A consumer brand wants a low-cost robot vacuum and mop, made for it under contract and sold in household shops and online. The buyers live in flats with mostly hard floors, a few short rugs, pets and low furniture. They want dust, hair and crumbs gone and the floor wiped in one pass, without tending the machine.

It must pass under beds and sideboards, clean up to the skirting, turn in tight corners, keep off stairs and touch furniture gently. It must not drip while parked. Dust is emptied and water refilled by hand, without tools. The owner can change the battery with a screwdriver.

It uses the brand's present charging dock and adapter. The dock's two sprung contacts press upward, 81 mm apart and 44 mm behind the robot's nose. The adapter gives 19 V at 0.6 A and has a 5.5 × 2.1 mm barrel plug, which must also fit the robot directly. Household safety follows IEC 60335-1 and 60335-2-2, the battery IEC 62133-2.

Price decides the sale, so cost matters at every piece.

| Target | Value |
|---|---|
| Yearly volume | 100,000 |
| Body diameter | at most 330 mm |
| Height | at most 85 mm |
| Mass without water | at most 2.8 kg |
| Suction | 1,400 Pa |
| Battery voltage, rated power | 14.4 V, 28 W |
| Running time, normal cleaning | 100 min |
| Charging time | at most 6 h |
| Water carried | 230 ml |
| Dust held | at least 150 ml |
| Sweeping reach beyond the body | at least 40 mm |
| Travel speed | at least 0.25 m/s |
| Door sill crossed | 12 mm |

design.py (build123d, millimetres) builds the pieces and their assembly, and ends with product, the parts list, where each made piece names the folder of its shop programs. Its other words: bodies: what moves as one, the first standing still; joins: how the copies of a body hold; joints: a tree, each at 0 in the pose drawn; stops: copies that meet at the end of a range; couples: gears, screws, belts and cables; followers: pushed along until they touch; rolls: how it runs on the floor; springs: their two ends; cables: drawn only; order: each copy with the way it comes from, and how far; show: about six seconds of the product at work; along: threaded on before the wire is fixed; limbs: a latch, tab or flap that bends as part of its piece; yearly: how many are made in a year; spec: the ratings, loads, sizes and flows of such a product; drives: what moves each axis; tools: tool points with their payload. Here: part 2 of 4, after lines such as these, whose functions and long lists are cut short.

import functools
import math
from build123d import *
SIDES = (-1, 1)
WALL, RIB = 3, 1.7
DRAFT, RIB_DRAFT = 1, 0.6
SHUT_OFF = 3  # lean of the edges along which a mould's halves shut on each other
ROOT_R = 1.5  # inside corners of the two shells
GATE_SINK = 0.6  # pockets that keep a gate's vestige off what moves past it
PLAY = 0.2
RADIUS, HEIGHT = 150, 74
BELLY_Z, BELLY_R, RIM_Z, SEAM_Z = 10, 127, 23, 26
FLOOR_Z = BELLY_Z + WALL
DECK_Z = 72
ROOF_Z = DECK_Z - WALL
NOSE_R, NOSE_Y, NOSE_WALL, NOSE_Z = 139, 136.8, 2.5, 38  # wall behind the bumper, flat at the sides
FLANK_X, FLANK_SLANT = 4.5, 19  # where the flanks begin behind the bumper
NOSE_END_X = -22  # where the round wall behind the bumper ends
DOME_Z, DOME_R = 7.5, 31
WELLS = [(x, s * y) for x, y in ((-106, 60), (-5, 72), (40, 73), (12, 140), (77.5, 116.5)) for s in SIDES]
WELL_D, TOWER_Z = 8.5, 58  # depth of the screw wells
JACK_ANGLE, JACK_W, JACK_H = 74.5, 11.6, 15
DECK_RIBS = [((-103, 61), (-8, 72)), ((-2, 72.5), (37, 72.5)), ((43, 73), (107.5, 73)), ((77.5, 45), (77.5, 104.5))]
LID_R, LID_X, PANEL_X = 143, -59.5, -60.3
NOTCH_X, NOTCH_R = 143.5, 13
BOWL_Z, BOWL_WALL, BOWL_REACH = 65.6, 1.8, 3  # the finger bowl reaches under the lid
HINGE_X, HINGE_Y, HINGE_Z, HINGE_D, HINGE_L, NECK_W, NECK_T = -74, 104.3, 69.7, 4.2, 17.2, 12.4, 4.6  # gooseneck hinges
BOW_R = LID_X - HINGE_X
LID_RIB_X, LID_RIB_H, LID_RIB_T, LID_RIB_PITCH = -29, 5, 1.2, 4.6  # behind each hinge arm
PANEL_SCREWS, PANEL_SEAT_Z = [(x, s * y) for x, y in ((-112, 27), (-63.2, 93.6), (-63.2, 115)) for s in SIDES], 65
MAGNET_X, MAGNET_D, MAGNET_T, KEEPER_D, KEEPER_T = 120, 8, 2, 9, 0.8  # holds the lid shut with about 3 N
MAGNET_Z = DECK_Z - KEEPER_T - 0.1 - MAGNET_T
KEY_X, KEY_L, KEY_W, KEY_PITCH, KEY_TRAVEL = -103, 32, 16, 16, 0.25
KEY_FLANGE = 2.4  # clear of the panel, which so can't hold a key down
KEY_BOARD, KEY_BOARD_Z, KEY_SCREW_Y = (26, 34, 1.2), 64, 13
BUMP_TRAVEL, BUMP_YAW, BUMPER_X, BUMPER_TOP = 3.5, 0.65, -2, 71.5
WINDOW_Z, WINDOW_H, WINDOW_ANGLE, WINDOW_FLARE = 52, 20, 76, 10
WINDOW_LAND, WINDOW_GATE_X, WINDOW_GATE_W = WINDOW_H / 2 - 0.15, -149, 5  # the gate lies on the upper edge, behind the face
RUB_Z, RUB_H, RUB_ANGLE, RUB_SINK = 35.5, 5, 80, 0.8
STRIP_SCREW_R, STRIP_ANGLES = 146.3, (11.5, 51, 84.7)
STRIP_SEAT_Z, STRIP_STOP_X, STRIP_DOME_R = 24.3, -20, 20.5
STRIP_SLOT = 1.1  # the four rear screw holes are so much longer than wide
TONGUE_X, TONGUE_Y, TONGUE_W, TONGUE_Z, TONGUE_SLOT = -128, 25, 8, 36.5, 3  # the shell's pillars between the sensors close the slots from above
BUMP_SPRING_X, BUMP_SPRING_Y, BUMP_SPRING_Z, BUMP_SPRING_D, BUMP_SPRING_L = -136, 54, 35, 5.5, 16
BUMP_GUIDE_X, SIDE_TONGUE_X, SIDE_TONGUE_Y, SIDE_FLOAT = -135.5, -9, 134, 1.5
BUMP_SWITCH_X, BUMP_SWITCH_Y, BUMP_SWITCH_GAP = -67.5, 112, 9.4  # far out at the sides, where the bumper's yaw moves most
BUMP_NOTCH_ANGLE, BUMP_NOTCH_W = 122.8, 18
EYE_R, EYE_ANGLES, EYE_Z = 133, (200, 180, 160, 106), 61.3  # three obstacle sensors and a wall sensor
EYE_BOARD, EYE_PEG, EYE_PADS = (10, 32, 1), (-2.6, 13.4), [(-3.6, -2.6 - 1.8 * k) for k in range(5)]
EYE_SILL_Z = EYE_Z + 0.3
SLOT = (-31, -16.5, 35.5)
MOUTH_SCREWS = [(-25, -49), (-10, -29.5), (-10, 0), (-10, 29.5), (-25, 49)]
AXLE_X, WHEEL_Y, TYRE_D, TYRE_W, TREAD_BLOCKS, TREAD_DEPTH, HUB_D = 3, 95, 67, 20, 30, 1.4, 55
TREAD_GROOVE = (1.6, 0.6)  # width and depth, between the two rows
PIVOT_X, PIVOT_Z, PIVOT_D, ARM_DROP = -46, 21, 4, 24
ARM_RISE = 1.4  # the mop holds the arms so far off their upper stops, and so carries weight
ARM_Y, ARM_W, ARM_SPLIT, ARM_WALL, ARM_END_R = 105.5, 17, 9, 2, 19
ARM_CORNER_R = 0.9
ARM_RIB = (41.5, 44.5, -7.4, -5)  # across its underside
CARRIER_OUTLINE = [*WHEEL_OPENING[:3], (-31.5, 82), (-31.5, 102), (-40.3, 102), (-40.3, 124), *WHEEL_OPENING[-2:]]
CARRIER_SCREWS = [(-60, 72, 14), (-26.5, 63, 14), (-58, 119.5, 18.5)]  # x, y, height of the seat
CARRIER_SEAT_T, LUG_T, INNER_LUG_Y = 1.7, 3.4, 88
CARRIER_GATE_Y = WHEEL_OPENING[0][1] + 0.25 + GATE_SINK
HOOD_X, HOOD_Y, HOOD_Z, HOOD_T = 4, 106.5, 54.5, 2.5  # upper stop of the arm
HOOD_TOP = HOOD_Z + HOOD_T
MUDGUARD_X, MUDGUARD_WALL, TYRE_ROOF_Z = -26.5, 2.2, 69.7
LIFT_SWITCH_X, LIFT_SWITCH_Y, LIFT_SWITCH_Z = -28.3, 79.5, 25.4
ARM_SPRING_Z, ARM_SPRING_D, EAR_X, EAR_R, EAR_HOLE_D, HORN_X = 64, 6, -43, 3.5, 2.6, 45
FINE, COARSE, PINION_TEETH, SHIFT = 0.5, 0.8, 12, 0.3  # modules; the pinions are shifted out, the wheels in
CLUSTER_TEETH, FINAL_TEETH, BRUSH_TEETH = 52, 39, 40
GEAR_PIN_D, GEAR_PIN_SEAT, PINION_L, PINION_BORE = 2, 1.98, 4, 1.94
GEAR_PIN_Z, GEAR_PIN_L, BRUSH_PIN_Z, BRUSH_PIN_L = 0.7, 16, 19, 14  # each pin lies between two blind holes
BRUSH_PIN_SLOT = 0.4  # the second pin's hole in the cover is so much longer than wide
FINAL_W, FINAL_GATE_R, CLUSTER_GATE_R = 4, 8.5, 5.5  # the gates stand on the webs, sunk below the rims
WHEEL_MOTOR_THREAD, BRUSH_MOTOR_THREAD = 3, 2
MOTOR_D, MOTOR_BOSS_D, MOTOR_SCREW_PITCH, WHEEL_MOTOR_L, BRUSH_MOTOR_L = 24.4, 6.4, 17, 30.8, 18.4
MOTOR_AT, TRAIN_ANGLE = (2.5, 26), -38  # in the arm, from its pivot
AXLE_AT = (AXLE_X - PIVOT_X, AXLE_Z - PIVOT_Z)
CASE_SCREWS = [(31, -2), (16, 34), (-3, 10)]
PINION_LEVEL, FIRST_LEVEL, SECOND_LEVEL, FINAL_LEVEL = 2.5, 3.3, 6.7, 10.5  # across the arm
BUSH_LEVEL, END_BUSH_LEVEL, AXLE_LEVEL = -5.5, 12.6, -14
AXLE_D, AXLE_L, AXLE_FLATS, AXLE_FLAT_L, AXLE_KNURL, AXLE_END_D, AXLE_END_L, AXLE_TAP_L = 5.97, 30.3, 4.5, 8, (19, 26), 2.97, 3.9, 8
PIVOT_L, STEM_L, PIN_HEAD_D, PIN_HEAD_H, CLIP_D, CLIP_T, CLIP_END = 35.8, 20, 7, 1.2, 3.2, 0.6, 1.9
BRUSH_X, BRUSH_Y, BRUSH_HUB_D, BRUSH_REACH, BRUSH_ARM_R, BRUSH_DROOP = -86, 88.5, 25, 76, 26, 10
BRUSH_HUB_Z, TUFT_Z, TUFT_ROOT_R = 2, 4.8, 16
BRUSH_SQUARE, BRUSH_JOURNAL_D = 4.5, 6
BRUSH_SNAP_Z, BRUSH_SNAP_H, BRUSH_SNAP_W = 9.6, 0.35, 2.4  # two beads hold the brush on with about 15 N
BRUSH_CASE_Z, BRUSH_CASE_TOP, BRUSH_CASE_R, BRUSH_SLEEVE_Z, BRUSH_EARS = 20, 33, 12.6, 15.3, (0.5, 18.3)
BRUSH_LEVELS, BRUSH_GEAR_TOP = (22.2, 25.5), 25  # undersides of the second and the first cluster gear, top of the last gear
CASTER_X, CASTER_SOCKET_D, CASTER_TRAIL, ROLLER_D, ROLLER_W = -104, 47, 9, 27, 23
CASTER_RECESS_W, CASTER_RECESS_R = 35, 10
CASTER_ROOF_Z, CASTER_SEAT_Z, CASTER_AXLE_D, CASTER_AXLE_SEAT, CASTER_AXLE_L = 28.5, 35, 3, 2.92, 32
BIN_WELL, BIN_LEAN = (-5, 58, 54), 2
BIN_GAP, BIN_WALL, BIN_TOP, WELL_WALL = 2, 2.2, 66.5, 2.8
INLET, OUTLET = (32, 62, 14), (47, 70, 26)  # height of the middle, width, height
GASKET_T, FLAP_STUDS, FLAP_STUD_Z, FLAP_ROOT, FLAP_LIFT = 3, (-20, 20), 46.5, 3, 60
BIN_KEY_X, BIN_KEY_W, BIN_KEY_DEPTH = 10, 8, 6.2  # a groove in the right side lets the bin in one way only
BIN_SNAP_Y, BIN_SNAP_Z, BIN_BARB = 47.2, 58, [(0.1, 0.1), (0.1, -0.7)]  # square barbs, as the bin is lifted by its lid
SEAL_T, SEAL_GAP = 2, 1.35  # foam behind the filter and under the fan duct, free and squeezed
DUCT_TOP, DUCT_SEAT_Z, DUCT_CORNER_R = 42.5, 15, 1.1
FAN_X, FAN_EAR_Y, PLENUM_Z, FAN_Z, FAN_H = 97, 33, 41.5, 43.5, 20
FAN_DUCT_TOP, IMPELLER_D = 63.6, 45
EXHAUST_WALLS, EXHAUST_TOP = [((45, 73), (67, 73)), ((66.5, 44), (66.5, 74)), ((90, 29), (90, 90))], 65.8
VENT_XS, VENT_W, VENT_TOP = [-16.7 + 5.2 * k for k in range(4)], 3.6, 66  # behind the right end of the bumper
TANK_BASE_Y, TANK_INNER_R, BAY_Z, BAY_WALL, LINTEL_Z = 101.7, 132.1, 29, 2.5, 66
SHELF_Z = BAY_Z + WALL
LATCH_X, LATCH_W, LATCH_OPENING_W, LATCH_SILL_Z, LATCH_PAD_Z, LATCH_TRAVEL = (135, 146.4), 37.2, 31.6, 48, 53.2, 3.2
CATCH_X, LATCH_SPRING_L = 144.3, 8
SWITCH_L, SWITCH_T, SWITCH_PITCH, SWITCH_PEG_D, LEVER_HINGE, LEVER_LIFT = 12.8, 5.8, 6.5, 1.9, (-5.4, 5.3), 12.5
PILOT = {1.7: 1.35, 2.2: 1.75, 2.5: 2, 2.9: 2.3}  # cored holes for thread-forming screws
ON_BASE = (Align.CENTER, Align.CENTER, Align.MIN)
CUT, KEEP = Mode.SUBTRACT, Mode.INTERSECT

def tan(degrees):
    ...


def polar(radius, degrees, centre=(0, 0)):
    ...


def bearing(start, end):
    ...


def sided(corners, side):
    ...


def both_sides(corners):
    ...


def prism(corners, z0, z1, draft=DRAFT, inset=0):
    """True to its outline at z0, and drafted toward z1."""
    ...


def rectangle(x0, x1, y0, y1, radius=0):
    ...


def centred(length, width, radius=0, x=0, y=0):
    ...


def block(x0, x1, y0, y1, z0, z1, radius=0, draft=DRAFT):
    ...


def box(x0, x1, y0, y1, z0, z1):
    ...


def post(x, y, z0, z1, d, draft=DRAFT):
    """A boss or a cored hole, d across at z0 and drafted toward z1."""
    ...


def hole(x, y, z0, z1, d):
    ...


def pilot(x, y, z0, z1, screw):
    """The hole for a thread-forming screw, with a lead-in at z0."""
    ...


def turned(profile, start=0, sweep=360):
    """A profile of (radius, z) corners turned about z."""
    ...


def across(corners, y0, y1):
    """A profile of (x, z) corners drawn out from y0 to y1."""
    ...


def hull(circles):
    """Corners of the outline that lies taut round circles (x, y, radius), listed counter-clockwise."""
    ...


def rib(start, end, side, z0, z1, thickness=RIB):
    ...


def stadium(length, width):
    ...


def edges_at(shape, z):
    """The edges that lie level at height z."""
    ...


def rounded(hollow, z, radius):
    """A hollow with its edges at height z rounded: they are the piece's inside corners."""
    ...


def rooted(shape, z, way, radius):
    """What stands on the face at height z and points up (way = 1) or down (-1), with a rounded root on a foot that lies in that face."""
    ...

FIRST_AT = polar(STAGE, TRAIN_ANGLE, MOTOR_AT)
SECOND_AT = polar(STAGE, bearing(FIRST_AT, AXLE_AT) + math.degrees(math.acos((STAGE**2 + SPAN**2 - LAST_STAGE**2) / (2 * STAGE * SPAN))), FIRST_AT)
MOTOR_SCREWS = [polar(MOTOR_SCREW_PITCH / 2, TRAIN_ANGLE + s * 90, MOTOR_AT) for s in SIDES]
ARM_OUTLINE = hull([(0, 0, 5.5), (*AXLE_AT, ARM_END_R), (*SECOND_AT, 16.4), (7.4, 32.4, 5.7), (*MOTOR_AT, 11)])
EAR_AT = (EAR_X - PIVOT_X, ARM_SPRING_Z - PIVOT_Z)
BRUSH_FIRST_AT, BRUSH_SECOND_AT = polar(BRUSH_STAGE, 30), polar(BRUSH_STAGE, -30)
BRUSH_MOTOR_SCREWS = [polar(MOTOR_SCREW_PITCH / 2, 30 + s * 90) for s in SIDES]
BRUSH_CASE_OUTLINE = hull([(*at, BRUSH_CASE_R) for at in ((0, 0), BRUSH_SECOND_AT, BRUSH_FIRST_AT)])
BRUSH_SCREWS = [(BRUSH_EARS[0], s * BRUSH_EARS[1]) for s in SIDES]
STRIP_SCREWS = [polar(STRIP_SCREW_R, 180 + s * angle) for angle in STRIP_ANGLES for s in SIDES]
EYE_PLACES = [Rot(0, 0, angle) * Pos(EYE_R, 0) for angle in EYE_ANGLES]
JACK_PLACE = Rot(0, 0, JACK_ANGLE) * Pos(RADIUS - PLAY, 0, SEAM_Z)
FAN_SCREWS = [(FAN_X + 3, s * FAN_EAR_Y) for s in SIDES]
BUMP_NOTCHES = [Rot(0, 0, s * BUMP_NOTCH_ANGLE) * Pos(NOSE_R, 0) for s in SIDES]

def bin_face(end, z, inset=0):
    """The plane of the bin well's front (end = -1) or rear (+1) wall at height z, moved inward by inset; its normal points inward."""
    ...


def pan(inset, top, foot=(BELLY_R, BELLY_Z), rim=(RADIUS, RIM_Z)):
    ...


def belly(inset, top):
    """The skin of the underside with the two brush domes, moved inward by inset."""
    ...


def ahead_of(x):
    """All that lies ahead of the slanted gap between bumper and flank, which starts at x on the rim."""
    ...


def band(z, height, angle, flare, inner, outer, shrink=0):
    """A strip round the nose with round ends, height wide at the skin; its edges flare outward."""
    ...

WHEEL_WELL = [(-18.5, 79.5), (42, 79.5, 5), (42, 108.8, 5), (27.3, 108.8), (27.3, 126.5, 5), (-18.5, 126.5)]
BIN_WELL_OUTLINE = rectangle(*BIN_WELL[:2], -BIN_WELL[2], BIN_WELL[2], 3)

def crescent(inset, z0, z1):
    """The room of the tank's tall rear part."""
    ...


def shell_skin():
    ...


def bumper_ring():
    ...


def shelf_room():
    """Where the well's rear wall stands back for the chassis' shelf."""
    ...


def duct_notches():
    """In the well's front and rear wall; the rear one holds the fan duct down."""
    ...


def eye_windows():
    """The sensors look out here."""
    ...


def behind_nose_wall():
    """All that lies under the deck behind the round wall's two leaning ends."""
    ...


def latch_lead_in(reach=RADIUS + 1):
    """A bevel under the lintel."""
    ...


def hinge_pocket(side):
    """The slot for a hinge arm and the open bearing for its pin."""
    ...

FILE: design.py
def finger_bowl(wall=0):
    """The bowl under the lid's notch; with a wall, its outside."""
    plan = rectangle(NOTCH_X - NOTCH_R - BOWL_REACH, 170, -NOTCH_R, NOTCH_R, 12)
    return prism(plan, DECK_Z + 0.1, BOWL_Z - wall, 10, -wall) & post(0, 0, DECK_Z + 0.2, 60, 2 * (LID_R + 1 + wall), 15)


def deck_pockets():
    """Cups for the panel's bosses, the pocket of the lid's magnet and the finger bowl."""
    return [*[post(x, y, PANEL_SEAT_Z + 1.5, DECK_Z + 0.1, 5.3, -DRAFT) for x, y in PANEL_SCREWS], finger_bowl(),
            post(MAGNET_X, 0, MAGNET_Z, DECK_Z, MAGNET_D + 0.2, -DRAFT) + post(MAGNET_X, 0, DECK_Z - KEEPER_T - 0.3, DECK_Z + 0.1, KEEPER_D + 1.5, -DRAFT)]


def mudguard(side):
    """Shuts the wheel well up to the deck. Its outer wall and a rib stand on the arm's stop, and pass a tread on the lid straight down to the wheel."""
    plan = sided(rectangle(MUDGUARD_X, WHEEL_WELL[1][0], WHEEL_WELL[1][1] + 0.4, HOOD_Y + MUDGUARD_WALL, 4), side)
    radius = MUDGUARD_WALL / 2
    wall = rooted(prism(plan, HOOD_TOP, ROOF_Z + 0.5, -RIB_DRAFT), ROOF_Z, -1, radius) - rounded(prism(plan, HOOD_TOP - 1, ROOF_Z, RIB_DRAFT, MUDGUARD_WALL), ROOF_Z, radius)
    over_case = block(MUDGUARD_X - 2, HOOD_X, side * (ARM_Y - 1.5), side * 115, HOOD_TOP - 1, 60.3)
    return [wall - over_case, rooted(rib((HOOD_X, 119), (26, 119), side, ROOF_Z + 0.5, HOOD_TOP, MUDGUARD_WALL), ROOF_Z, -1, radius)]


def eye_mount():
    """A boss that is tied to the nose wall, and a peg."""
    return post(0, 0, DECK_Z, EYE_Z, 5.2) + block(0, 4.5, -1.8, 1.8, DECK_Z, EYE_SILL_Z) + post(*EYE_PEG, DECK_Z, EYE_Z, 3.2) + hole(*EYE_PEG, EYE_Z + 1, EYE_Z - 1.5, 1.8)


def make_upper_shell():
    inner = RADIUS - WALL
    with BuildPart() as room:
        add(turned([(0, 20), (inner + 0.05, 20), (inner - 0.45, 66.8), (inner - 2, ROOF_Z), (0, ROOF_Z)], 180))
        add(crescent(-2, SHELF_Z + PLAY, DECK_Z) - crescent(0, 19, DECK_Z + 1), mode=CUT)  # wall of the tank bay
        add(prism(BIN_WELL_OUTLINE, FLOOR_Z + PLAY, DECK_Z, -BIN_LEAN, -WELL_WALL), mode=CUT)
        fillet([edge for edge in edges_at(room.part, ROOF_Z) if math.hypot(*tuple(edge @ 0.5)[:2]) < inner - 2.5], ROOT_R)
        nose_wall = [(NOSE_R - NOSE_WALL, NOSE_Z), (143, NOSE_Z), (143, DECK_Z), (133, DECK_Z), (133, ROOF_Z), (NOSE_R - NOSE_WALL - 0.4, ROOF_Z, ROOT_R)]
        add(turned(nose_wall) - behind_nose_wall(), mode=CUT)
        for s in SIDES:
            side_wall = [(NOSE_END_X - 3, 133.7), (-11, 135.6), (4.5, 135.6), (4.5, 149), (2, 149), (2, 138), (-11, 138), (NOSE_END_X - 3, 136.1)]
            add(prism(sided(side_wall, s), DECK_Z, NOSE_Z, RIB_DRAFT), mode=CUT)  # closes the gap
            add(prism(centred(9.4, HINGE_L + 4.4, 1, HINGE_X, s * HINGE_Y), DECK_Z, HINGE_Z - 4.2), mode=CUT)  # hinge cradle
        add([post(x, y, DECK_Z, TOWER_Z - 1, 7) for x, y in WELLS], mode=CUT)
        add([post(x, y, DECK_Z, PANEL_SEAT_Z, 9) for x, y in PANEL_SCREWS] + [post(MAGNET_X, 0, DECK_Z, MAGNET_Z - 1.5, MAGNET_D + 4)], mode=CUT)
        add(eye_windows())
        add([*[place * eye_mount() for place in EYE_PLACES], *mudguard(-1), *mudguard(1), finger_bowl(BOWL_WALL)], mode=CUT)
        add([prism(centred(26, TYRE_W + 0.4, 2, AXLE_X, s * WHEEL_Y), ROOF_Z - 1, TYRE_ROOF_Z) for s in SIDES])
        add([rib(a, b, 1, DECK_Z, ROOF_Z - 3) for a, b in EXHAUST_WALLS[1:]], mode=CUT)
        add([post(KEY_X, s * KEY_SCREW_Y, DECK_Z, KEY_BOARD_Z + KEY_BOARD[2], 5.2) for s in SIDES], mode=CUT)
        add([rib(a, b, s, DECK_Z, ROOF_Z - 3) for a, b in DECK_RIBS for s in SIDES], mode=CUT)
        add([block(CATCH_X, 148, s * NOTCH_R, s * (LATCH_W / 2 + 1), LINTEL_Z, DECK_Z, draft=-RIB_DRAFT) for s in SIDES], mode=CUT)  # catches for the tank's latch
    with BuildPart() as shell:
        add(shell_skin())
        add(room.part, mode=CUT)
        # The well's walls reach below the seam, down to the chassis floor
        add(prism(BIN_WELL_OUTLINE, FLOOR_Z + PLAY, DECK_Z, -BIN_LEAN, -WELL_WALL) & box(-20, 80, -70, 70, 0, SEAM_Z + 1))
        guides = [bin_face(end, 42) * prism(centred(3.4, 70, 0, s * BIN_SNAP_Y + s * 3), -1, BIN_GAP - 0.4, 20) for end in SIDES for s in SIDES]
        key = rib((BIN_KEY_X, 40), (BIN_KEY_X, 60), 1, FLOOR_Z - 1, BIN_TOP - 0.5, 2.8) - prism(BIN_WELL_OUTLINE, FLOOR_Z - 2, DECK_Z, -BIN_LEAN, BIN_KEY_DEPTH - 0.2)
        add(prism(BIN_WELL_OUTLINE, FLOOR_Z, DECK_Z + 1, -BIN_LEAN) - guides - key, mode=CUT)
        add(shelf_room(), mode=CUT)
        add(duct_notches(), mode=CUT)
        add(bumper_ring() & ahead_of(FLANK_X), mode=CUT)
        add((crescent(0, 19, DECK_Z + 1) & box(0, 200, -200, 200, 0, LINTEL_Z)) - finger_bowl(BOWL_WALL), mode=CUT)
        add(latch_lead_in(), mode=CUT)
        add([place * prism(centred(8, BUMP_NOTCH_W), NOSE_Z - 1, TONGUE_Z + SWITCH_T / 2 + 0.5) for place in BUMP_NOTCHES], mode=CUT)
        add([prism(centred(VENT_W, 8, 0, x, NOSE_Y), NOSE_Z - 1, VENT_TOP, RIB_DRAFT) for x in VENT_XS], mode=CUT)
        add(JACK_PLACE * block(-4, 2, -JACK_W / 2 - 0.4, JACK_W / 2 + 0.4, -1, JACK_H + PLAY), mode=CUT)
        add(Pos(KEY_X, 0) * prism(stadium(KEY_L + 3, KEY_W + 3), ROOF_Z - 1, DECK_Z + 1, 0), mode=CUT)
        add([*[hinge_pocket(s) for s in SIDES], *deck_pockets()], mode=CUT)
        add([pilot(x, y, TOWER_Z - 1, ROOF_Z, 2.9) for x, y in WELLS] + [place * pilot(0, 0, EYE_Z, ROOF_Z, 2.2) for place in EYE_PLACES], mode=CUT)
        add([pilot(KEY_X, s * KEY_SCREW_Y, KEY_BOARD_Z + KEY_BOARD[2], 73, 2.2) for s in SIDES] + [hole(x, y, PANEL_SEAT_Z - 1, PANEL_SEAT_Z + 2, 2.5) for x, y in PANEL_SCREWS], mode=CUT)
    return shell.part


def top_plate():
    return turned([(0, DECK_Z), (LID_R, DECK_Z), (LID_R - 0.1, HEIGHT, 0.8), (0, HEIGHT)], 90)


def make_front_panel():
    with BuildPart() as panel:
        add(top_plate())
        add(across([(PANEL_X, 60), (160, 60), (160, HEIGHT + 1), (PANEL_X - 1.5, HEIGHT + 1), (PANEL_X, HEIGHT - 0.5)], -160, 160), mode=CUT)  # bevelled for the lid's hinge arms
        add(Pos(KEY_X, 0) * prism(stadium(KEY_L + 0.5, KEY_W + 0.5), DECK_Z - 1, HEIGHT + 1, 0), mode=CUT)
        add([post(x, y, DECK_Z + 0.5, PANEL_SEAT_Z + 1.5, 5) for x, y in PANEL_SCREWS])
        add([pilot(x, y, PANEL_SEAT_Z + 1.5, DECK_Z + 0.3, 2.2) for x, y in PANEL_SCREWS], mode=CUT)
    return panel.part


def neck_width():
    """Between the leaning sides of a hinge arm."""
    return prism(centred(60, NECK_W), DECK_Z - HINGE_Z + 0.5, -BOW_R - NECK_T - 1, SHUT_OFF)


def gooseneck():
    """One hinge arm about its axis, which is the origin: its bow swings up past the panel's edge, and its leg stops under it."""
    r, top, outer = HINGE_D / 2, DECK_Z - HINGE_Z + 0.5, BOW_R + NECK_T
    with BuildPart() as neck:
        with BuildSketch(Plane.XZ):
            with BuildLine():
                foot = polar(BOW_R, -88)
                Polyline((BOW_R, 0), (BOW_R + 0.05, top), (outer + 0.1, top), (outer, 0))
                RadiusArc((outer, 0), (0, -outer), outer)
                Polyline((0, -outer), (0.4 - NECK_T, -outer), (-NECK_T, 0), (-r, r - 0.1), (0.25, r - 0.1), foot)
                RadiusArc(foot, (BOW_R, 0), -BOW_R)
            make_face()
        extrude(amount=NECK_W, both=True)
        add(neck_width(), mode=KEEP)
        add(Plane.XZ * hole(0, 0, -HINGE_L / 2, HINGE_L / 2, HINGE_D - 0.04) - neck_width())  # a pin on each side
    return neck.part


def finger_notch():
    """Bevelled from below, so that a fingertip lifts the lid."""
    return Pos(NOTCH_X, 0) * turned([(0, DECK_Z - 0.1), (NOTCH_R + 2, DECK_Z - 0.1), (NOTCH_R, HEIGHT - 0.7), (NOTCH_R - 0.05, HEIGHT + 0.1), (0, HEIGHT + 0.1)])


def make_lid():
    root = LID_X + NECK_T - 1
    web = across([(root, DECK_Z + 0.5), (root, DECK_Z - LID_RIB_H), (root + 3, DECK_Z - LID_RIB_H), (LID_RIB_X, DECK_Z - 0.3), (LID_RIB_X, DECK_Z + 0.5)], -2, 2)
    with BuildPart() as lid:
        add(top_plate())
        add(box(-160, LID_X, -160, 160, 60, 80), mode=CUT)
        add(finger_notch(), mode=CUT)
        with Locations(*[(HINGE_X, s * HINGE_Y, HINGE_Z) for s in SIDES]):
            add(gooseneck())
        with Locations(*[(0, s * HINGE_Y + k * LID_RIB_PITCH) for s in SIDES for k in (-1, 0, 1)]):
            add(web & rib((LID_X, 0), (0, 0), 1, DECK_Z + 0.5, DECK_Z - LID_RIB_H - 1, LID_RIB_T))
    return lid.part


def make_key():
    """Half of the oval field, about its switch; z = 0 is its face."""
    half = Pos(-KEY_PITCH / 2, 0)
    with BuildPart() as key:
        add(half * prism(stadium(KEY_L, KEY_W), -KEY_FLANGE, 0))
        add(half * prism(stadium(KEY_L + 2.2, KEY_W + 2.2), -KEY_FLANGE, -KEY_FLANGE - 1.1, 0))  # flange under the panel
        add(box(-30, 0.15 - KEY_PITCH / 2, -12, 12, -5, 1), mode=CUT)
        add(half * prism(stadium(KEY_L - 3, KEY_W - 3), -3.6, -1.5) & box(1.6 - KEY_PITCH / 2, 30, -12, 12, -5, 1), mode=CUT)
        add(post(0, 0, -1, -3.6, 5.6))
        add(prism(centred(2.37, 2.37), -1.5, -4, 0), mode=CUT)  # square head of a 6 x 6 x 7.3 tactile switch
    return key.part


# Bumper

BUMPER_INSIDE = [(RADIUS - WALL, SEAM_Z + 0.3), (RADIUS - WALL, 67), (146.2, 69.2), (144.6, 69.8)]


def along_x(y0, y1, z0, z1, tip, root=-RADIUS):
    """A rib that stands on the bumper's inside, true to size at its tip."""
    return Plane.YZ * block(y0, y1, z0, z1, tip, root, draft=-RIB_DRAFT)


def bumper_ends():
    """All that lies ahead of the bumper's slanted ends, which are rounded into its top."""
    top = BUMPER_TOP + 0.1
    return across([(-170, 0), (BUMPER_X + RIM_Z * tan(FLANK_SLANT), 0), (BUMPER_X - (top - RIM_Z) * tan(FLANK_SLANT), top, 3), (-170, top)], -170, 170)


def window_gate_pocket():
    """In the upper edge of the window's opening, behind the skin; the window goes in with that edge first."""
    return box(WINDOW_GATE_X - 0.3, -146, -WINDOW_GATE_W / 2 - 1, WINDOW_GATE_W / 2 + 1, WINDOW_Z, WINDOW_Z + WINDOW_LAND + GATE_SINK + 0.1)


def make_bumper():
    """The two tongues at the nose guide it; its ends float, so that a touch at one side yaws it onto that side's switch."""
    skin = turned([(0, SEAM_Z + 0.3), (RADIUS - 1.5, SEAM_Z + 0.3), (RADIUS - 1.5, 66), (0, 66)])
    with BuildPart() as bumper:
        add(turned([(RADIUS, SEAM_Z + 0.3), (RADIUS, 68, 3), (147.3, BUMPER_TOP - 0.2, 1.2), (146, BUMPER_TOP), (144.6, BUMPER_TOP), *BUMPER_INSIDE[::-1]]))
        ribs = []
        for s in SIDES:
            ribs.append(along_x(s * TONGUE_Y - TONGUE_W / 2, s * TONGUE_Y + TONGUE_W / 2, TONGUE_Z - 1.2, TONGUE_Z + 1.2, TONGUE_X))
            ribs.append(along_x(s * SIDE_TONGUE_Y, s * RADIUS, TONGUE_Z - 1.05, TONGUE_Z + 1.05, SIDE_TONGUE_X, -70))
            ribs.append(along_x(s * (NOSE_Y + SIDE_FLOAT), s * (NOSE_Y + SIDE_FLOAT + RIB), TONGUE_Z - 4, TONGUE_Z, SIDE_TONGUE_X, -70))  # stops its yaw
            ribs.append(along_x(s * (BUMP_SWITCH_Y + 2), s * RADIUS, TONGUE_Z - 1.2, TONGUE_Z + 1.2, BUMP_SWITCH_X - BUMP_SWITCH_GAP, -100))  # presses the switch
            ribs.append(along_x(s * 19, s * 21, 30, 34, -math.sqrt(NOSE_R**2 - 19**2) - BUMP_TRAVEL - 0.1))  # stop
            ribs.append(Plane.YZ * post(s * BUMP_SPRING_Y, BUMP_SPRING_Z, BUMP_SPRING_X, -145, BUMP_SPRING_D + 0.3, -DRAFT))
            ribs.append(Plane.YZ * post(s * BUMP_SPRING_Y, BUMP_SPRING_Z, BUMP_SPRING_X - 1, BUMP_SPRING_X + 7, 4.2, 2))
        ribs += [along_x(y - 2.3, y + 2.3, SEAM_Z, 31, x + 2.4, x - 30) for x, y in STRIP_SCREWS]
        add([shape & skin for shape in ribs])
        add(bumper_ends(), mode=KEEP)
        add(band(WINDOW_Z, WINDOW_H, WINDOW_ANGLE, WINDOW_FLARE, RADIUS - WALL - 0.5, RADIUS + 1), mode=CUT)
        add(window_gate_pocket(), mode=CUT)
        add(band(RUB_Z, RUB_H, RUB_ANGLE, 15, RADIUS - RUB_SINK, RADIUS + 1), mode=CUT)
        add([hole(x, y, SEAM_Z - 1, 32, PILOT[2.2]) for x, y in STRIP_SCREWS], mode=CUT)
    return bumper.part

def make_bumper_window():
    with BuildPart() as window:
        add(band(WINDOW_Z, WINDOW_H, WINDOW_ANGLE, WINDOW_FLARE, RADIUS - 2.8, RADIUS, 0.03))
        add(box(-160, 0, -160, 160, WINDOW_Z - WINDOW_LAND, WINDOW_Z + WINDOW_LAND), mode=KEEP)  # a land on the edges
        add(box(WINDOW_GATE_X - 0.5, WINDOW_GATE_X + 1.2, -WINDOW_GATE_W / 2 - 0.5, WINDOW_GATE_W / 2 + 0.5, WINDOW_Z, WINDOW_Z + WINDOW_LAND))  # widened under the gate
    return window.part


def make_rub_strip():
    with BuildPart() as strip:
        add(band(RUB_Z, RUB_H, RUB_ANGLE, 15, RADIUS - RUB_SINK, RADIUS + 0.8, 0.05))
    return strip.part


def strip_hole(at, z0, z1, d, draft=0):
    """Round at the two nose screws, which locate the strip. The others are slots that point to the nose, as strip and bumper don't shrink alike."""
    if at in STRIP_SCREWS[:2]:
        return post(*at, z0, z1, d, draft)
    return Pos(*at) * Rot(0, 0, bearing(at, (-STRIP_SCREW_R, 0))) * prism(stadium(d + STRIP_SLOT, d), z0, z1, draft)


def make_bumper_strip():
    with BuildPart() as strip:
        add(pan(0, SEAM_Z))
        add(pan(2.2, 30) - [strip_hole(at, 15, SEAM_Z + 1, 6.8, DRAFT) for at in STRIP_SCREWS], mode=CUT)
        add([strip_hole(at, SEAM_Z - 1, SEAM_Z + 0.3, 4) for at in STRIP_SCREWS])
        add(post(0.5 - BUMP_TRAVEL, 0, BELLY_Z - 1, 30, 2 * NOSE_R + 2.6, -DRAFT), mode=CUT)  # clear of the nose wall at full travel and yaw
        add(block(BUMPER_X - 0.3, 160, -160, 160, BELLY_Z - 1, 30, draft=-DRAFT), mode=CUT)
        # Room for the cliff sensors; the rear edges of the side notches keep the bumper on
        add(block(-144.4, -130, -16, 16, BELLY_Z, 30, 2, -DRAFT), mode=CUT)
        add([prism(sided([(STRIP_STOP_X - 0.1, 130), (STRIP_STOP_X - 0.1, 144.2, 1), (-28, 144), (-55, 136, 2), (-55, 120)], s), BELLY_Z, 30, -RIB_DRAFT) for s in SIDES], mode=CUT)
        add([post(BRUSH_X, s * BRUSH_Y, BELLY_Z, 30, 2 * STRIP_DOME_R, -DRAFT) for s in SIDES], mode=CUT)
        add([strip_hole(at, 15, 30, 2.5) + strip_hole(at, STRIP_SEAT_Z, 15, 4.5, -DRAFT) for at in STRIP_SCREWS], mode=CUT)
    return strip.part


# Gears


def gear(module, teeth, z0, z1):
    """Involute teeth at 20 degrees, one of them on +x, thinned for backlash."""
    shift, angle = SHIFT if teeth == PINION_TEETH else -SHIFT, math.radians(20)
    pitch = module * teeth / 2
    base, root, tip = pitch * math.cos(angle), pitch + module * (shift - 1.25), pitch + module * (shift + 1)

    def half(radius):
        roll = math.acos(min(base / radius, 1))
        return math.degrees((math.pi / 2 + 2 * shift * math.tan(angle) - 0.1) / teeth + math.tan(angle) - angle - math.tan(roll) + roll)

    start = base if teeth == PINION_TEETH else root
    flank, edges = (start, (start + tip) / 2, tip), []
    for k in range(teeth):
        turn = 360 * k / teeth
        rise, fall = ([Vector(*polar(r, turn + way * half(r)), z0) for r in flank] for way in SIDES)
        feet = [Vector(*polar(root, turn + a), z0) for a in (-half(root), half(root), 360 / teeth - half(root))]
        edges += [Edge.make_three_point_arc(*rise), Edge.make_line(rise[2], fall[2]), Edge.make_three_point_arc(*fall[::-1]), Edge.make_line(feet[1], feet[2])]
        if start > root:
            edges += [Edge.make_line(feet[0], rise[0]), Edge.make_line(fall[0], feet[1])]
    return Solid.extrude(Face(Wire(edges)), (0, 0, z1 - z0))


def meshing(turn, teeth, at, other_teeth, other_at):
    """How far a gear stands turned that meshes with one turned so."""
    line = bearing(at, other_at)
    return line + 180 + 180 / other_teeth - (turn - line) * teeth / other_teeth


def make_pinion():
    with BuildPart() as pinion:
        add(gear(FINE, PINION_TEETH, 0, PINION_L))
        add(turned([(0, -1), (1.3, -1), (1.3, 0), (PINION_BORE / 2, 0.3), (PINION_BORE / 2, 5), (0, 5)]), mode=CUT)  # pressed on a 2 mm shaft
    return pinion.part


def cluster(teeth, width, module, length):
    """A wheel with a pinion on it, which runs on a steel pin."""
    with BuildPart() as gears:
        add(gear(FINE, teeth, 0, width))
        add(gear(module, PINION_TEETH, width, length))
        add(turned([(2.2 + 2 * module, -1), (FINE * teeth / 2 - 2.6, -1), (FINE * teeth / 2 - 2.8, width - 1.6), (2.4 + 2 * module, width - 1.6)]), mode=CUT)
        add(post(CLUSTER_GATE_R, 0, width - 1.5, GATE_SINK, 2.2, 10))
        Cylinder(GEAR_PIN_D / 2 + 0.06, length, align=ON_BASE, mode=CUT)
    return gears.part


def make_first_gear():
    return cluster(CLUSTER_TEETH, 2.9, FINE, FINAL_LEVEL - FIRST_LEVEL - 0.3)


def make_second_gear():
    return cluster(CLUSTER_TEETH, 3.2, COARSE, ARM_W - ARM_WALL - PLAY - SECOND_LEVEL)


def make_final_gear():
    hub = BUSH_LEVEL + 10 + PLAY - FINAL_LEVEL
    with BuildPart() as wheel:
        add(gear(COARSE, FINAL_TEETH, 0, FINAL_W))
        add(post(0, 0, 1.9, 5, 24.4, -DRAFT), mode=CUT)
        add(post(0, 0, 0.1, hub, 10.4))
        add(post(FINAL_GATE_R, 0, 1.8, FINAL_W - GATE_SINK, 2.6, 10))
        add(turned([(0, -9), (2.95, -9), (2.95, 1.5), (3.3, 1.9), (3.3, 3), (0, 3)]), mode=CUT)  # pressed on the axle's knurl
    return wheel.part


def make_brush_cluster():
    return cluster(BRUSH_TEETH, 2.5, FINE, 6.1)


def snap_ridge(width, play=0):
    """One bead of a brush's socket, on +x; with play, its groove in the square shaft."""
    face, half = BRUSH_SQUARE / 2, 0.3 + play
    flank = half + (BRUSH_SNAP_H + 0.3) / tan(30)
    return across([(face + 0.3, BRUSH_SNAP_Z - flank), (face + 0.3, BRUSH_SNAP_Z + flank), (face - BRUSH_SNAP_H - play, BRUSH_SNAP_Z + half), (face - BRUSH_SNAP_H - play, BRUSH_SNAP_Z - half)], -width / 2, width / 2)


def make_brush_gear():
    """The last gear of a brush drive with its journal and square shaft; z = 0 is the floor."""
    seat = BRUSH_LEVELS[0]
    with BuildPart() as wheel:
        add(gear(FINE, BRUSH_TEETH, seat, BRUSH_GEAR_TOP))
        add(hole(0, 0, seat, BRUSH_SLEEVE_Z - 0.1, BRUSH_JOURNAL_D - 0.15))
        add(prism(centred(BRUSH_SQUARE, BRUSH_SQUARE, 0.8), BRUSH_SLEEVE_Z - 0.1, 7, RIB_DRAFT))
        add(post(0, 0, BRUSH_GEAR_TOP, 12, 2.4, RIB_DRAFT), mode=CUT)
        with PolarLocations(0, 2):
            add(snap_ridge(6, 0.05), mode=CUT)
    return wheel.part


# Wheel module. The arm's origin is its pivot; x points to the rear, y up, z outboard

GEAR_PINS = (FIRST_AT, SECOND_AT)


def make_left_gear_case():
    ear = hull([(EAR_AT[0], 35.6, 3), (9, 35.6, 3), (*EAR_AT, EAR_R)])
    with BuildPart() as case:
        add(prism(ARM_OUTLINE, ARM_SPLIT, 0))
        add(prism(ARM_OUTLINE, ARM_SPLIT, ARM_SPLIT + 1.2, 0, 1.1) - [hole(*at, ARM_SPLIT, ARM_SPLIT + 2, 7) for at in CASE_SCREWS])  # lip that keeps the grease in
        add(prism(ear, ARM_SPLIT, ARM_SPLIT - 3, 0))
        add(Rot(0, 0, -ARM_RISE) * block(HOOD_X - PIVOT_X + 2, HOOD_X - PIVOT_X + 5, AXLE_AT[1] + 18, HOOD_Z - PIVOT_Z, ARM_SPLIT, HOOD_Y - ARM_Y, draft=RIB_DRAFT))  # upper stop
        add(block(*ARM_RIB, ARM_SPLIT, 0.4, 0.6))
        bosses = [post(0, 0, 0, ARM_SPLIT, 8.2), rooted(post(*AXLE_AT, 0, BUSH_LEVEL + 10, 13.8), ARM_WALL, 1, ARM_CORNER_R), post(*FIRST_AT, 0, FIRST_LEVEL - PLAY, 5), post(*SECOND_AT, 0, SECOND_LEVEL - PLAY, 4.6)]
        room = prism(ARM_OUTLINE, ARM_SPLIT + 2, ARM_WALL, DRAFT, ARM_WALL - 0.05)
        head_seats = [room & post(*at, ARM_WALL, ARM_WALL + 2, 5.8, -DRAFT) for at in MOTOR_SCREWS]
        add(rounded(room, ARM_WALL, ARM_CORNER_R) + head_seats - bosses - [post(*at, 0, ARM_SPLIT, 5.4) for at in CASE_SCREWS], mode=CUT)
        add(rooted(post(*AXLE_AT, 0.5, BUSH_LEVEL, 13.8), 0, -1, ARM_CORNER_R))
        add([hole(*AXLE_AT, -6, 5, 9.92) + post(*AXLE_AT, BUSH_LEVEL + 10.1, BUSH_LEVEL + 9.6, 10.8, 45), hole(0, 0, -1, 12, PIVOT_D + 0.15), hole(*EAR_AT, 0, 12, EAR_HOLE_D), hole(*MOTOR_AT, -1, 3, MOTOR_BOSS_D + 0.1),
             *[hole(*at, -1, 3, WHEEL_MOTOR_THREAD + 0.3) for at in MOTOR_SCREWS], *[hole(*at, GEAR_PIN_Z, 8, GEAR_PIN_SEAT) for at in GEAR_PINS], *[pilot(*at, ARM_SPLIT, 1.2, 2.2) for at in CASE_SCREWS]], mode=CUT)
    return case.part


def make_left_gear_cover():
    inside = ARM_W - ARM_WALL
    with BuildPart() as cover:
        add(prism(ARM_OUTLINE, ARM_SPLIT, ARM_W))
        chamfer(cover.faces().sort_by(Axis.Z)[-1].edges(), 0.6)
        add(block(*ARM_RIB, ARM_SPLIT, ARM_W - 1, 0.6))
        add([post(*AXLE_AT, ARM_W - 0.5, ARM_W + 0.6, 11, 30), *[post(*at, ARM_W - 0.5, ARM_W + 0.6, 5, 30) for at in GEAR_PINS]])
        bosses = [post(0, 0, ARM_W, ARM_SPLIT + 1.4, 8.4), post(*AXLE_AT, ARM_W, END_BUSH_LEVEL, 9.6), post(*FIRST_AT, ARM_W, FINAL_LEVEL - 0.1, 4.6), *[post(*at, ARM_W, ARM_SPLIT + 1.4, 6.6) for at in CASE_SCREWS]]
        add((rounded(prism(ARM_OUTLINE, ARM_SPLIT, inside, DRAFT, ARM_WALL), inside, ARM_CORNER_R) - bosses) + prism(ARM_OUTLINE, ARM_SPLIT - 1, ARM_SPLIT + 1.4, 0, 1), mode=CUT)
        add([hole(*at, ARM_SPLIT, ARM_SPLIT + 2, 4.2) for at in CASE_SCREWS])
        add([hole(*AXLE_AT, 12, END_BUSH_LEVEL + 4, 5.94), hole(0, 0, 8, 18, PIVOT_D + 0.15) + hole(0, 0, ARM_W - PIN_HEAD_H - PLAY, 18, PIN_HEAD_D + 0.4),
             *[hole(*at, 9, GEAR_PIN_Z + GEAR_PIN_L + 0.1, GEAR_PIN_D + 0.05) for at in GEAR_PINS], *[hole(*at, 8, 18, 2.5) + hole(*at, inside - 2, 18, 4.6) for at in CASE_SCREWS]], mode=CUT)
    return cover.part


def mirrored(part):
    with BuildPart() as other:
        add(part)
        mirror(about=Plane.XZ, mode=Mode.REPLACE)
    return other.part


def make_right_gear_case():
    return mirrored(make_left_gear_case())


def make_right_gear_cover():
    return mirrored(make_left_gear_cover())


def make_right_carrier():
    """The floor of a wheel module, cut from the belly, with the lugs for the arm."""
    plan = prism(CARRIER_OUTLINE, 5, 35, 0, 0.25)
    lowest = Plane.XZ * Pos(PIVOT_X, PIVOT_Z) * Rot(0, 0, -ARM_DROP) * prism(ARM_OUTLINE, -ARM_Y + 0.2, -130, 0)
    with BuildPart() as carrier:
        add(belly(0, 40) & plan)
        add(belly(WALL, 50) - [post(x, y, 5, z, 7.8) for x, y, z in CARRIER_SCREWS], mode=CUT)
        for y in (INNER_LUG_Y, ARM_Y - 0.3 - LUG_T):
            add(across([(PIVOT_X - 5.4, FLOOR_Z - 1), (PIVOT_X + 5.3, FLOOR_Z - 1), (PIVOT_X + 4.6, PIVOT_Z + 4.6, 4), (PIVOT_X - 4.6, PIVOT_Z + 4.6, 4)], y - 1, y + LUG_T + 1)
                & block(-60, -30, y - 0.1, y + LUG_T + 0.1, FLOOR_Z - 1, 30, draft=RIB_DRAFT))
        add(block(PIVOT_X - 1, PIVOT_X + 1, INNER_LUG_Y + 1, ARM_Y - 1, FLOOR_Z - 1, PIVOT_Z - 3.5))  # rib between the lugs
        add(block(PIVOT_X - 2, PIVOT_X + 2, CARRIER_GATE_Y, CARRIER_GATE_Y + 2, FLOOR_Z - 0.5, FLOOR_Z + 2))  # takes the gate, clear of the seam
        add(block(LIFT_SWITCH_X - 6.4, LIFT_SWITCH_X + 6.4, LIFT_SWITCH_Y - SWITCH_T - 2.1, LIFT_SWITCH_Y - SWITCH_T + 0.15, FLOOR_Z - 1, LIFT_SWITCH_Z + 4, draft=RIB_DRAFT))  # switch stand
        face, boss_x = LIFT_SWITCH_Y - SWITCH_T, LIFT_SWITCH_X + SWITCH_PITCH / 2
        add(Plane.XZ * hole(LIFT_SWITCH_X - SWITCH_PITCH / 2, LIFT_SWITCH_Z, 1 - face, -4 - face, SWITCH_PEG_D))
        add(block(boss_x - 2.1, boss_x + 2.1, face - 6, face - 1, FLOOR_Z - 1, LIFT_SWITCH_Z + 2.2, draft=RIB_DRAFT))
        add(Plane.XZ * pilot(boss_x, LIFT_SWITCH_Z, -face, 4.8 - face, 1.7), mode=CUT)
        add([lowest, Plane.XZ * hole(PIVOT_X, PIVOT_Z, -80, -110, PIVOT_D + 0.1), *[hole(x, y, 5, 20, 2.8) + post(x, y, z - CARRIER_SEAT_T, 5, 5.1, -DRAFT) for x, y, z in CARRIER_SCREWS]], mode=CUT)
    return carrier.part


def make_left_carrier():
    return mirrored(make_right_carrier())


def grooved_pin(length):
    """A headed pin for a DIN 6799 3.2 clip; the shank points to -z."""
    r, groove = PIVOT_D / 2, CLIP_END - length
    with BuildPart() as pin:
        with BuildSketch(Plane.XZ):
            Polygon((0, PIN_HEAD_H), (0, -length), (r - 0.4, -length), (r, 0.4 - length), (r, groove), (CLIP_D / 2, groove), (CLIP_D / 2, groove + CLIP_T + 0.05), (r, groove + CLIP_T + 0.05),
                    (r, 0), (PIN_HEAD_D / 2, 0), (PIN_HEAD_D / 2, PIN_HEAD_H - 0.3), (PIN_HEAD_D / 2 - 0.3, PIN_HEAD_H), align=None)
        revolve(axis=Axis.Z)
    return pin.part


def make_pivot_pin():
    return grooved_pin(PIVOT_L)


def make_caster_stem():
    return grooved_pin(STEM_L)


def make_axle():
    """Flats and an M3 thread at the wheel's end, a knurl under the final gear."""
    r, end, shoulder = AXLE_D / 2, AXLE_END_D / 2, AXLE_L - AXLE_END_L
    with BuildPart() as axle:
        with BuildSketch(Plane.XZ):
            Polygon((0, 0), (r - 0.3, 0), (r, 0.3), (r, shoulder - 0.3), (r - 0.3, shoulder), (end, shoulder), (end, AXLE_L - 0.3), (end - 0.3, AXLE_L), (0, AXLE_L), align=None)
        revolve(axis=Axis.Z)
        with Locations(*[(0, s * (AXLE_FLATS / 2 + 1), 0) for s in SIDES]):
            Box(8, 2, AXLE_FLAT_L, align=ON_BASE, mode=CUT)
        add(turned([(0, -1), (1.5, -1), (1.5, AXLE_TAP_L), (1.25, AXLE_TAP_L), (1.25, AXLE_TAP_L + 2), (0, AXLE_TAP_L + 2.75)]), mode=CUT)
    return axle.part


WHEEL_LEVEL = WHEEL_Y - ARM_Y
HUB_RIM = [(HUB_D / 2 - 0.2, -TYRE_W / 2), (HUB_D / 2, 0), (HUB_D / 2 - 0.2, TYRE_W / 2)]


def make_wheel_hub():
    seat, inner = AXLE_LEVEL - WHEEL_LEVEL, HUB_D / 2 - 2.6
    with BuildPart() as hub:
        add(turned([(0, seat - 2), (inner + 0.1, seat - 2, 1), (inner + 0.2, -TYRE_W / 2), *HUB_RIM, (inner + 0.25, TYRE_W / 2), (inner, seat), (5.4, seat),
                    (5.25, BUSH_LEVEL - WHEEL_LEVEL - PLAY), (0, BUSH_LEVEL - WHEEL_LEVEL - PLAY)]))
        with PolarLocations(0, 6):
            add(block(5, inner + 1, -0.9, 0.9, seat - 1, 3.5))  # spokes
        fillet(hub.edges().filter_by(lambda edge: seat - 0.01 < (edge @ 0.5).Z < 1 and math.hypot(*tuple(edge @ 0.5)[:2]) < inner + 0.5 and edge.is_interior), 0.9)
        flats = prism(centred(10, AXLE_FLATS + 0.08), seat, seat + AXLE_FLAT_L - 0.1, -RIB_DRAFT)
        add([post(0, 0, seat, 6, AXLE_D + 0.1, -RIB_DRAFT) & flats, post(0, 0, seat + AXLE_FLAT_L - 0.1, 6, AXLE_D + 0.5, -DRAFT), hole(0, 0, -10, 0, 3.3)], mode=CUT)
    return hub.part


def make_tyre():
    """Two staggered rows of blocks."""
    step, root = 360 / TREAD_BLOCKS, TYRE_D / 2 - TREAD_DEPTH
    with BuildPart() as tyre:
        add(turned([(HUB_RIM[0][0], -TYRE_W / 2), (root - 0.2, -TYRE_W / 2), (root, 0), (root - 0.2, TYRE_W / 2), *HUB_RIM[:0:-1]]))
        for s in SIDES:
            lug = Plane.YZ * prism([(-2.8, 0), (2.8, 0), (2.65, s * (TYRE_W / 2 - 0.2)), (-2.65, s * (TYRE_W / 2 - 0.2))], root - 1, TYRE_D / 2, 0)
            lug &= turned([(20, 0), (TYRE_D / 2, 0), (TYRE_D / 2 - 0.12, s * 8.8), (TYRE_D / 2 - 0.9, s * TYRE_W / 2), (20, s * TYRE_W / 2)], -20, 40)
            with PolarLocations(0, TREAD_BLOCKS, start_angle=(s + 1) * step / 4):
                add(lug)
        add(turned([(TYRE_D / 2 - TREAD_GROOVE[1], s * TREAD_GROOVE[0] / 4) for s in SIDES] + [(TYRE_D / 2 + TREAD_GROOVE[1], s * TREAD_GROOVE[0] * 0.75) for s in SIDES[::-1]]), mode=CUT)
    return tyre.part


# Side brushes. A drive's origin is on the brush's axis at floor level; x points to the robot's centre


def brush_ears(z0, z1):
    return prism(hull([(*BRUSH_SCREWS[0], 3.4), (6, 0, 9), (*BRUSH_SCREWS[1], 3.4), (-2, 0, 6)]), z0, z1, 0)


BRUSH_PINS = (BRUSH_FIRST_AT, BRUSH_SECOND_AT)


def make_brush_case():
    floor = BRUSH_CASE_Z + 2
    with BuildPart() as case:
        add(prism(BRUSH_CASE_OUTLINE, BRUSH_CASE_TOP, BRUSH_CASE_Z))
        add([brush_ears(BRUSH_CASE_TOP - 2, BRUSH_CASE_TOP), post(0, 0, floor, BRUSH_SLEEVE_Z, 9.6)])
        seats = [post(0, 0, BRUSH_CASE_Z, BRUSH_LEVELS[0] - 0.05, 8.6), post(*BRUSH_FIRST_AT, BRUSH_CASE_Z, BRUSH_LEVELS[1] - 0.15, 4.5)]
        fillet(edges_at(case, BRUSH_CASE_Z).filter_by(lambda edge: edge.is_closed), 0.9)
        add(rounded(prism(BRUSH_CASE_OUTLINE, BRUSH_CASE_TOP + 1, floor - 0.2, DRAFT, 1.5), floor - 0.2, 0.8) - seats - post(*BRUSH_SECOND_AT, BRUSH_CASE_Z, BRUSH_LEVELS[0] - 0.15, 4.5), mode=CUT)
        add([post(*at, floor - 1, BRUSH_PIN_Z - 1, 5) for at in BRUSH_PINS])
        add([hole(0, 0, 10, 30, BRUSH_JOURNAL_D + 0.05), *[hole(*at, BRUSH_PIN_Z, 30, GEAR_PIN_SEAT) for at in BRUSH_PINS],
             *[hole(*at, 28, 36, 2.8) for at in BRUSH_SCREWS]], mode=CUT)
    return case.part


def make_brush_cover():
    """The first pin locates it; the second lies in a slot that points to the first, and only clocks it."""
    top, pin_end, bore = BRUSH_CASE_TOP, BRUSH_PIN_Z + BRUSH_PIN_L + 0.1, GEAR_PIN_D + 0.05
    with BuildPart() as cover:
        add([prism(BRUSH_CASE_OUTLINE, top, top + 2, 0), brush_ears(top, top + 2)])
        add([post(*BRUSH_FIRST_AT, top + 1, BRUSH_LEVELS[1] + 6.3, 4.5), post(*BRUSH_SECOND_AT, top + 1, BRUSH_LEVELS[0] + 6.3, 4.5)])
        add(turned([(4.3, top + 1), (4.45, BRUSH_GEAR_TOP + 0.15), (5.8, BRUSH_GEAR_TOP + 0.15), (5.95, top + 1)], 95, 170))  # takes the last gear's upward thrust
        with BuildSketch(Plane.XY.offset(pin_end)):
            with Locations(BRUSH_SECOND_AT):
                SlotOverall(bore + BRUSH_PIN_SLOT, bore, rotation=bearing(BRUSH_SECOND_AT, BRUSH_FIRST_AT))
        extrude(amount=BRUSH_LEVELS[0] - pin_end, mode=CUT)
        add([hole(0, 0, 30, 36, MOTOR_BOSS_D + 0.1), hole(*BRUSH_FIRST_AT, 26, pin_end, bore),
             *[hole(*at, 30, 36, BRUSH_MOTOR_THREAD + 0.3) for at in BRUSH_MOTOR_SCREWS], *[hole(*at, 30, 36, 2.8) for at in BRUSH_SCREWS]], mode=CUT)
    return cover.part


TUFT_PLACES = [Rot(0, 0, 120 * k) * Pos(TUFT_ROOT_R, 0, TUFT_Z) * Rot(0, BRUSH_DROOP, 0) for k in range(3)]
TUFT_ROOT = (BRUSH_ARM_R - TUFT_ROOT_R + 1, 3.2, 1.6)


def straight_tuft(thick=TUFT_ROOT[2]):
    """A bundle of nylon bristles that fans out from its root."""
    length, (root, width, _) = BRUSH_REACH - TUFT_ROOT_R, TUFT_ROOT
    comb = [(0, -width / 2), (root, -width / 2)]
    for k in range(-3, 4):
        tip = length - 0.25 * k * k + 0.6 * (k % 2) - 0.6
        comb += [(tip, 1.6 * k - 0.45), (tip, 1.6 * k + 0.45)] + [(root + 20 + 4 * (k % 2), 0.95 * (k + 0.5))] * (k < 3)
    return prism([*comb, (root, width / 2), (0, width / 2)], -thick / 2, thick / 2, 0)


def make_tuft():
    """As the floor bends it: free, its tip would reach 6 lower; now the outer 25 lie flat."""
    root, _, thick = TUFT_ROOT
    knee = (TUFT_Z - thick / 2 - 0.05) / math.sin(math.radians(BRUSH_DROOP))
    radius = (knee - root) / tan(BRUSH_DROOP / 2)
    lower, upper = ([(-1, z), (knee - z * tan(BRUSH_DROOP / 2), z, radius - z), polar(50, BRUSH_DROOP, (knee - z * tan(BRUSH_DROOP / 2), z))] for z in (-thick / 2, thick / 2))
    with BuildPart() as tuft:
        add(straight_tuft(20))
        add(across([*lower, *upper[::-1]], -10, 10), mode=KEEP)
    return tuft.part


def make_brush_hub():
    r, top = BRUSH_HUB_D / 2, DOME_Z - 0.5
    with BuildPart() as hub:
        add(turned([(0, BRUSH_HUB_Z), (5, BRUSH_HUB_Z, 20), (r - 0.1, BRUSH_HUB_Z + 1.6, 1), (r, top), (r - 1.8, top), (r - 1.9, BRUSH_HUB_Z + 3), (4.6, BRUSH_HUB_Z + 2.2),
                    (4.4, BRUSH_SLEEVE_Z - 0.3), (0, BRUSH_SLEEVE_Z - 0.3)]))
        arm = prism([(r - TUFT_ROOT_R - 1.5, -3.2), (BRUSH_ARM_R - TUFT_ROOT_R, -2.6), (BRUSH_ARM_R - TUFT_ROOT_R, 2.6), (r - TUFT_ROOT_R - 1.5, 3.2)], 0, 1.8, 5)
        add([place * (arm + arm.mirror(Plane.XY)) & hole(0, 0, 0, top, 2 * BRUSH_REACH) for place in TUFT_PLACES])
        add([place * straight_tuft() for place in TUFT_PLACES], mode=CUT)
        add(prism(centred(BRUSH_SQUARE + 0.1, BRUSH_SQUARE + 0.1, 0.7), BRUSH_SLEEVE_Z - 0.1, 6.5, RIB_DRAFT), mode=CUT)  # slides on the square shaft
        with PolarLocations(0, 2):
            add(snap_ridge(BRUSH_SNAP_W))
    return hub.part


# Caster. The origin is on the swivel's axis at floor level


def caster_bowl(inset):
    r = CASTER_SOCKET_D / 2 - 0.8 - inset
    return turned([(0, 7.5 + inset), (12 - inset / 4, 7.5 + inset, 22 - inset), (r - 0.1, 14.5 + inset / 2, 4 - inset), (r, 20 + inset), (0, 20 + inset)], 180)


ROLLER_GAP, ROLLER_FRONT = ROLLER_W / 2 + 0.5, CASTER_TRAIL - ROLLER_D / 2 - 1.2


def roller_pocket():
    return block(ROLLER_FRONT, 30, -ROLLER_GAP - 0.2, ROLLER_GAP + 0.2, 6, CASTER_ROOF_Z, 2, RIB_DRAFT)


def ahead_of_hood_end():
    return across([(-20, 0), (17.6, 0), (17.2, 20), (9, CASTER_ROOF_Z + 3), (-20, CASTER_ROOF_Z + 3)], -20, 20)


def make_caster_cup():
    hood = block(ROLLER_FRONT - 2, 20, -ROLLER_GAP - 2.2, ROLLER_GAP + 2.2, 7, CASTER_ROOF_Z + 2.2, 4) & ahead_of_hood_end()
    with BuildPart() as cup:
        add(caster_bowl(0))
        add(caster_bowl(2) - block(CASTER_TRAIL - 3.2, CASTER_TRAIL + 3.2, -CASTER_AXLE_L / 2, CASTER_AXLE_L / 2, 7, ROLLER_D / 2 + 3.2), mode=CUT)
        add([hood & (caster_bowl(1) + hole(0, 0, 18, 40, CASTER_SOCKET_D - 3.8)), post(0, 0, CASTER_ROOF_Z + 1, CASTER_SEAT_Z - 0.05, 8.6)])
        add(roller_pocket(), mode=CUT)
        add(block(ROLLER_FRONT - 1.5, 40, -CASTER_RECESS_W / 2, CASTER_RECESS_W / 2, 6, ROLLER_D / 2 - 2, CASTER_RECESS_R) - caster_bowl(0.6), mode=CUT)  # arched recess
        add([hole(0, 0, 25, 40, PIVOT_D - 0.05), Plane.XZ * hole(CASTER_TRAIL, ROLLER_D / 2, -25, 25, CASTER_AXLE_SEAT)], mode=CUT)
    return cup.part


def make_caster_roller():
    r, w = ROLLER_D / 2, ROLLER_W / 2
    with BuildPart() as roller:
        with BuildSketch(Plane.XZ):
            with BuildLine():
                ThreePointArc((r - 2.5, -w + 0.5), (r, 0), (r - 2.5, w - 0.5))
                inside = [(r - 3.7, w - 0.5), (r - 3.85, 0.9), (3.7, 0.9), (3.5, w), (CASTER_AXLE_D / 2 + 0.18, w)]
                Polyline((r - 2.5, w - 0.5), *inside, (CASTER_AXLE_D / 2 + 0.06, 0), *[(x, -z) for x, z in inside[::-1]], (r - 2.5, 0.5 - w))
            make_face()
        revolve(axis=Axis.Z)
    return roller.part


# Air way


DUCT_SILL_Z = INLET[0] - INLET[2] / 2 - 1


def duct_outlet():
    return Plane.YZ * block(0.7 - SLOT[2], SLOT[2] - 0.7, DUCT_SILL_Z, DUCT_TOP - 2.3, -4, SLOT[1] - 1, DUCT_CORNER_R + 0.2)


def make_suction_duct():
    x0, x1, y = SLOT
    sill, mouth = DUCT_SILL_Z, lambda z: bin_face(-1, z).origin.X
    with BuildPart() as duct:
        add(across([(x0 - 2.3, DUCT_SEAT_Z), (x1 + 2.1, DUCT_SEAT_Z), (x1 + 2.3, sill - 2.3, DUCT_CORNER_R), (mouth(sill - 2.3), sill - 2.3), (mouth(DUCT_TOP), DUCT_TOP), (x0 - 1.8, DUCT_TOP, 14)], -40, 40)
            & block(-50, 10, -y - 2.3, y + 2.3, DUCT_SEAT_Z, 50, draft=RIB_DRAFT))
        add([post(x, y, sill - 1.5, FLOOR_Z, 5.4) for x, y in MOUTH_SCREWS[1:4]] + [post(x, y, FLOOR_Z, 20, 5.8) for x, y in MOUTH_SCREWS[::4]])
        add([block(x - 1.2, x + 1.2, math.copysign(SLOT[2] + 1, y), y, DUCT_SEAT_Z, 19.5) for x, y in MOUTH_SCREWS[::4]])
        elbow = across([(x0, DUCT_SEAT_Z - 1), (x1, DUCT_SEAT_Z - 1), (x1 - 0.4, DUCT_TOP - 2.3), (x0 + 0.4, DUCT_TOP - 2.3, 12)], -40, 40) & block(-50, 10, -y, y, DUCT_SEAT_Z - 1, 50, draft=RIB_DRAFT)
        add(elbow.fillet(DUCT_CORNER_R, elbow.edges() - elbow.edges().filter_by(Axis.Y) - edges_at(elbow, DUCT_SEAT_Z - 1)), mode=CUT)
        add(duct_outlet(), mode=CUT)
        add([pilot(x, y, FLOOR_Z, 21, 2.5) for x, y in MOUTH_SCREWS], mode=CUT)
    return duct.part


FAN_DUCT_OUTLINE = both_sides([(50, 41.8), (68, 41.8, 3.5), (FAN_X - 6, 23, 10), (FAN_X + 20, 17, 14)])
FAN_DUCT_Z, FAN_EAR_Z = SHELF_Z + SEAL_GAP, PLENUM_Z - 3


def fan_duct_rooms(inset):
    """Plenum and hood, each with the height of its top. The edges of their open front lean."""
    plans = ((FAN_DUCT_OUTLINE, PLENUM_Z - inset, SHUT_OFF if inset else DRAFT), (rectangle(50, 67.8, -41.7, 41.7, 4 + inset / 2), FAN_DUCT_TOP - inset, SHUT_OFF))
    return [(prism(plan, FAN_DUCT_Z - inset, top, draft, inset), top) for plan, top, draft in plans]


def fan_duct_hollow():
    plenum, hood = (rounded(room, top, 1) for room, top in fan_duct_rooms(2))
    return plenum + hood


def fan_duct_ears(z0, z1, draft=0):
    return [prism(hull([(x - 5, y / 2, 7), (x + 3, y / 2, 5), (x, y, 4)][:: 1 if y > 0 else -1]), z0, z1, draft) for x, y in FAN_SCREWS]


def make_fan_duct():
    """A hood behind the filter and a flat plenum under the blower; the chassis and a gasket close it below."""
    with BuildPart() as duct:
        (plenum, _), (hood, _) = fan_duct_rooms(0)
        add([plenum, rooted(hood, PLENUM_Z, 1, 1) & (hood + prism(FAN_DUCT_OUTLINE, FAN_DUCT_Z, PLENUM_Z + 2))])
        add(fan_duct_ears(FAN_EAR_Z, PLENUM_Z))
        add([hole(x, y, 38, PLENUM_Z - 2, 5.5) for x, y in FAN_SCREWS], mode=CUT)  # seats that locate it on the chassis' posts
        add([fan_duct_hollow(), bin_face(1, 45) * box(-60, 60, -30, 30, 0, 20), hole(FAN_X, 0, 38, 43, 26), *[hole(x, y, 38, 43, 2.8) for x, y in FAN_SCREWS]], mode=CUT)
    return duct.part


def bin_window(end, window):
    return bin_face(end, window[0], BIN_GAP) * prism(centred(*window[1:], 2), BIN_WALL + 0.1, -1, -3)


def barb_windows():
    return [bin_face(1, BIN_SNAP_Z - 1, BIN_GAP) * prism(centred(4.4, 2.4, 0, s * BIN_SNAP_Y), BIN_WALL + 0.1, -1, -3) for s in SIDES]


def flap_holes():
    return [bin_face(-1, FLAP_STUD_Z, BIN_GAP) * hole(y, 0, -1, BIN_WALL + 0.1, 2.5) for y in FLAP_STUDS]
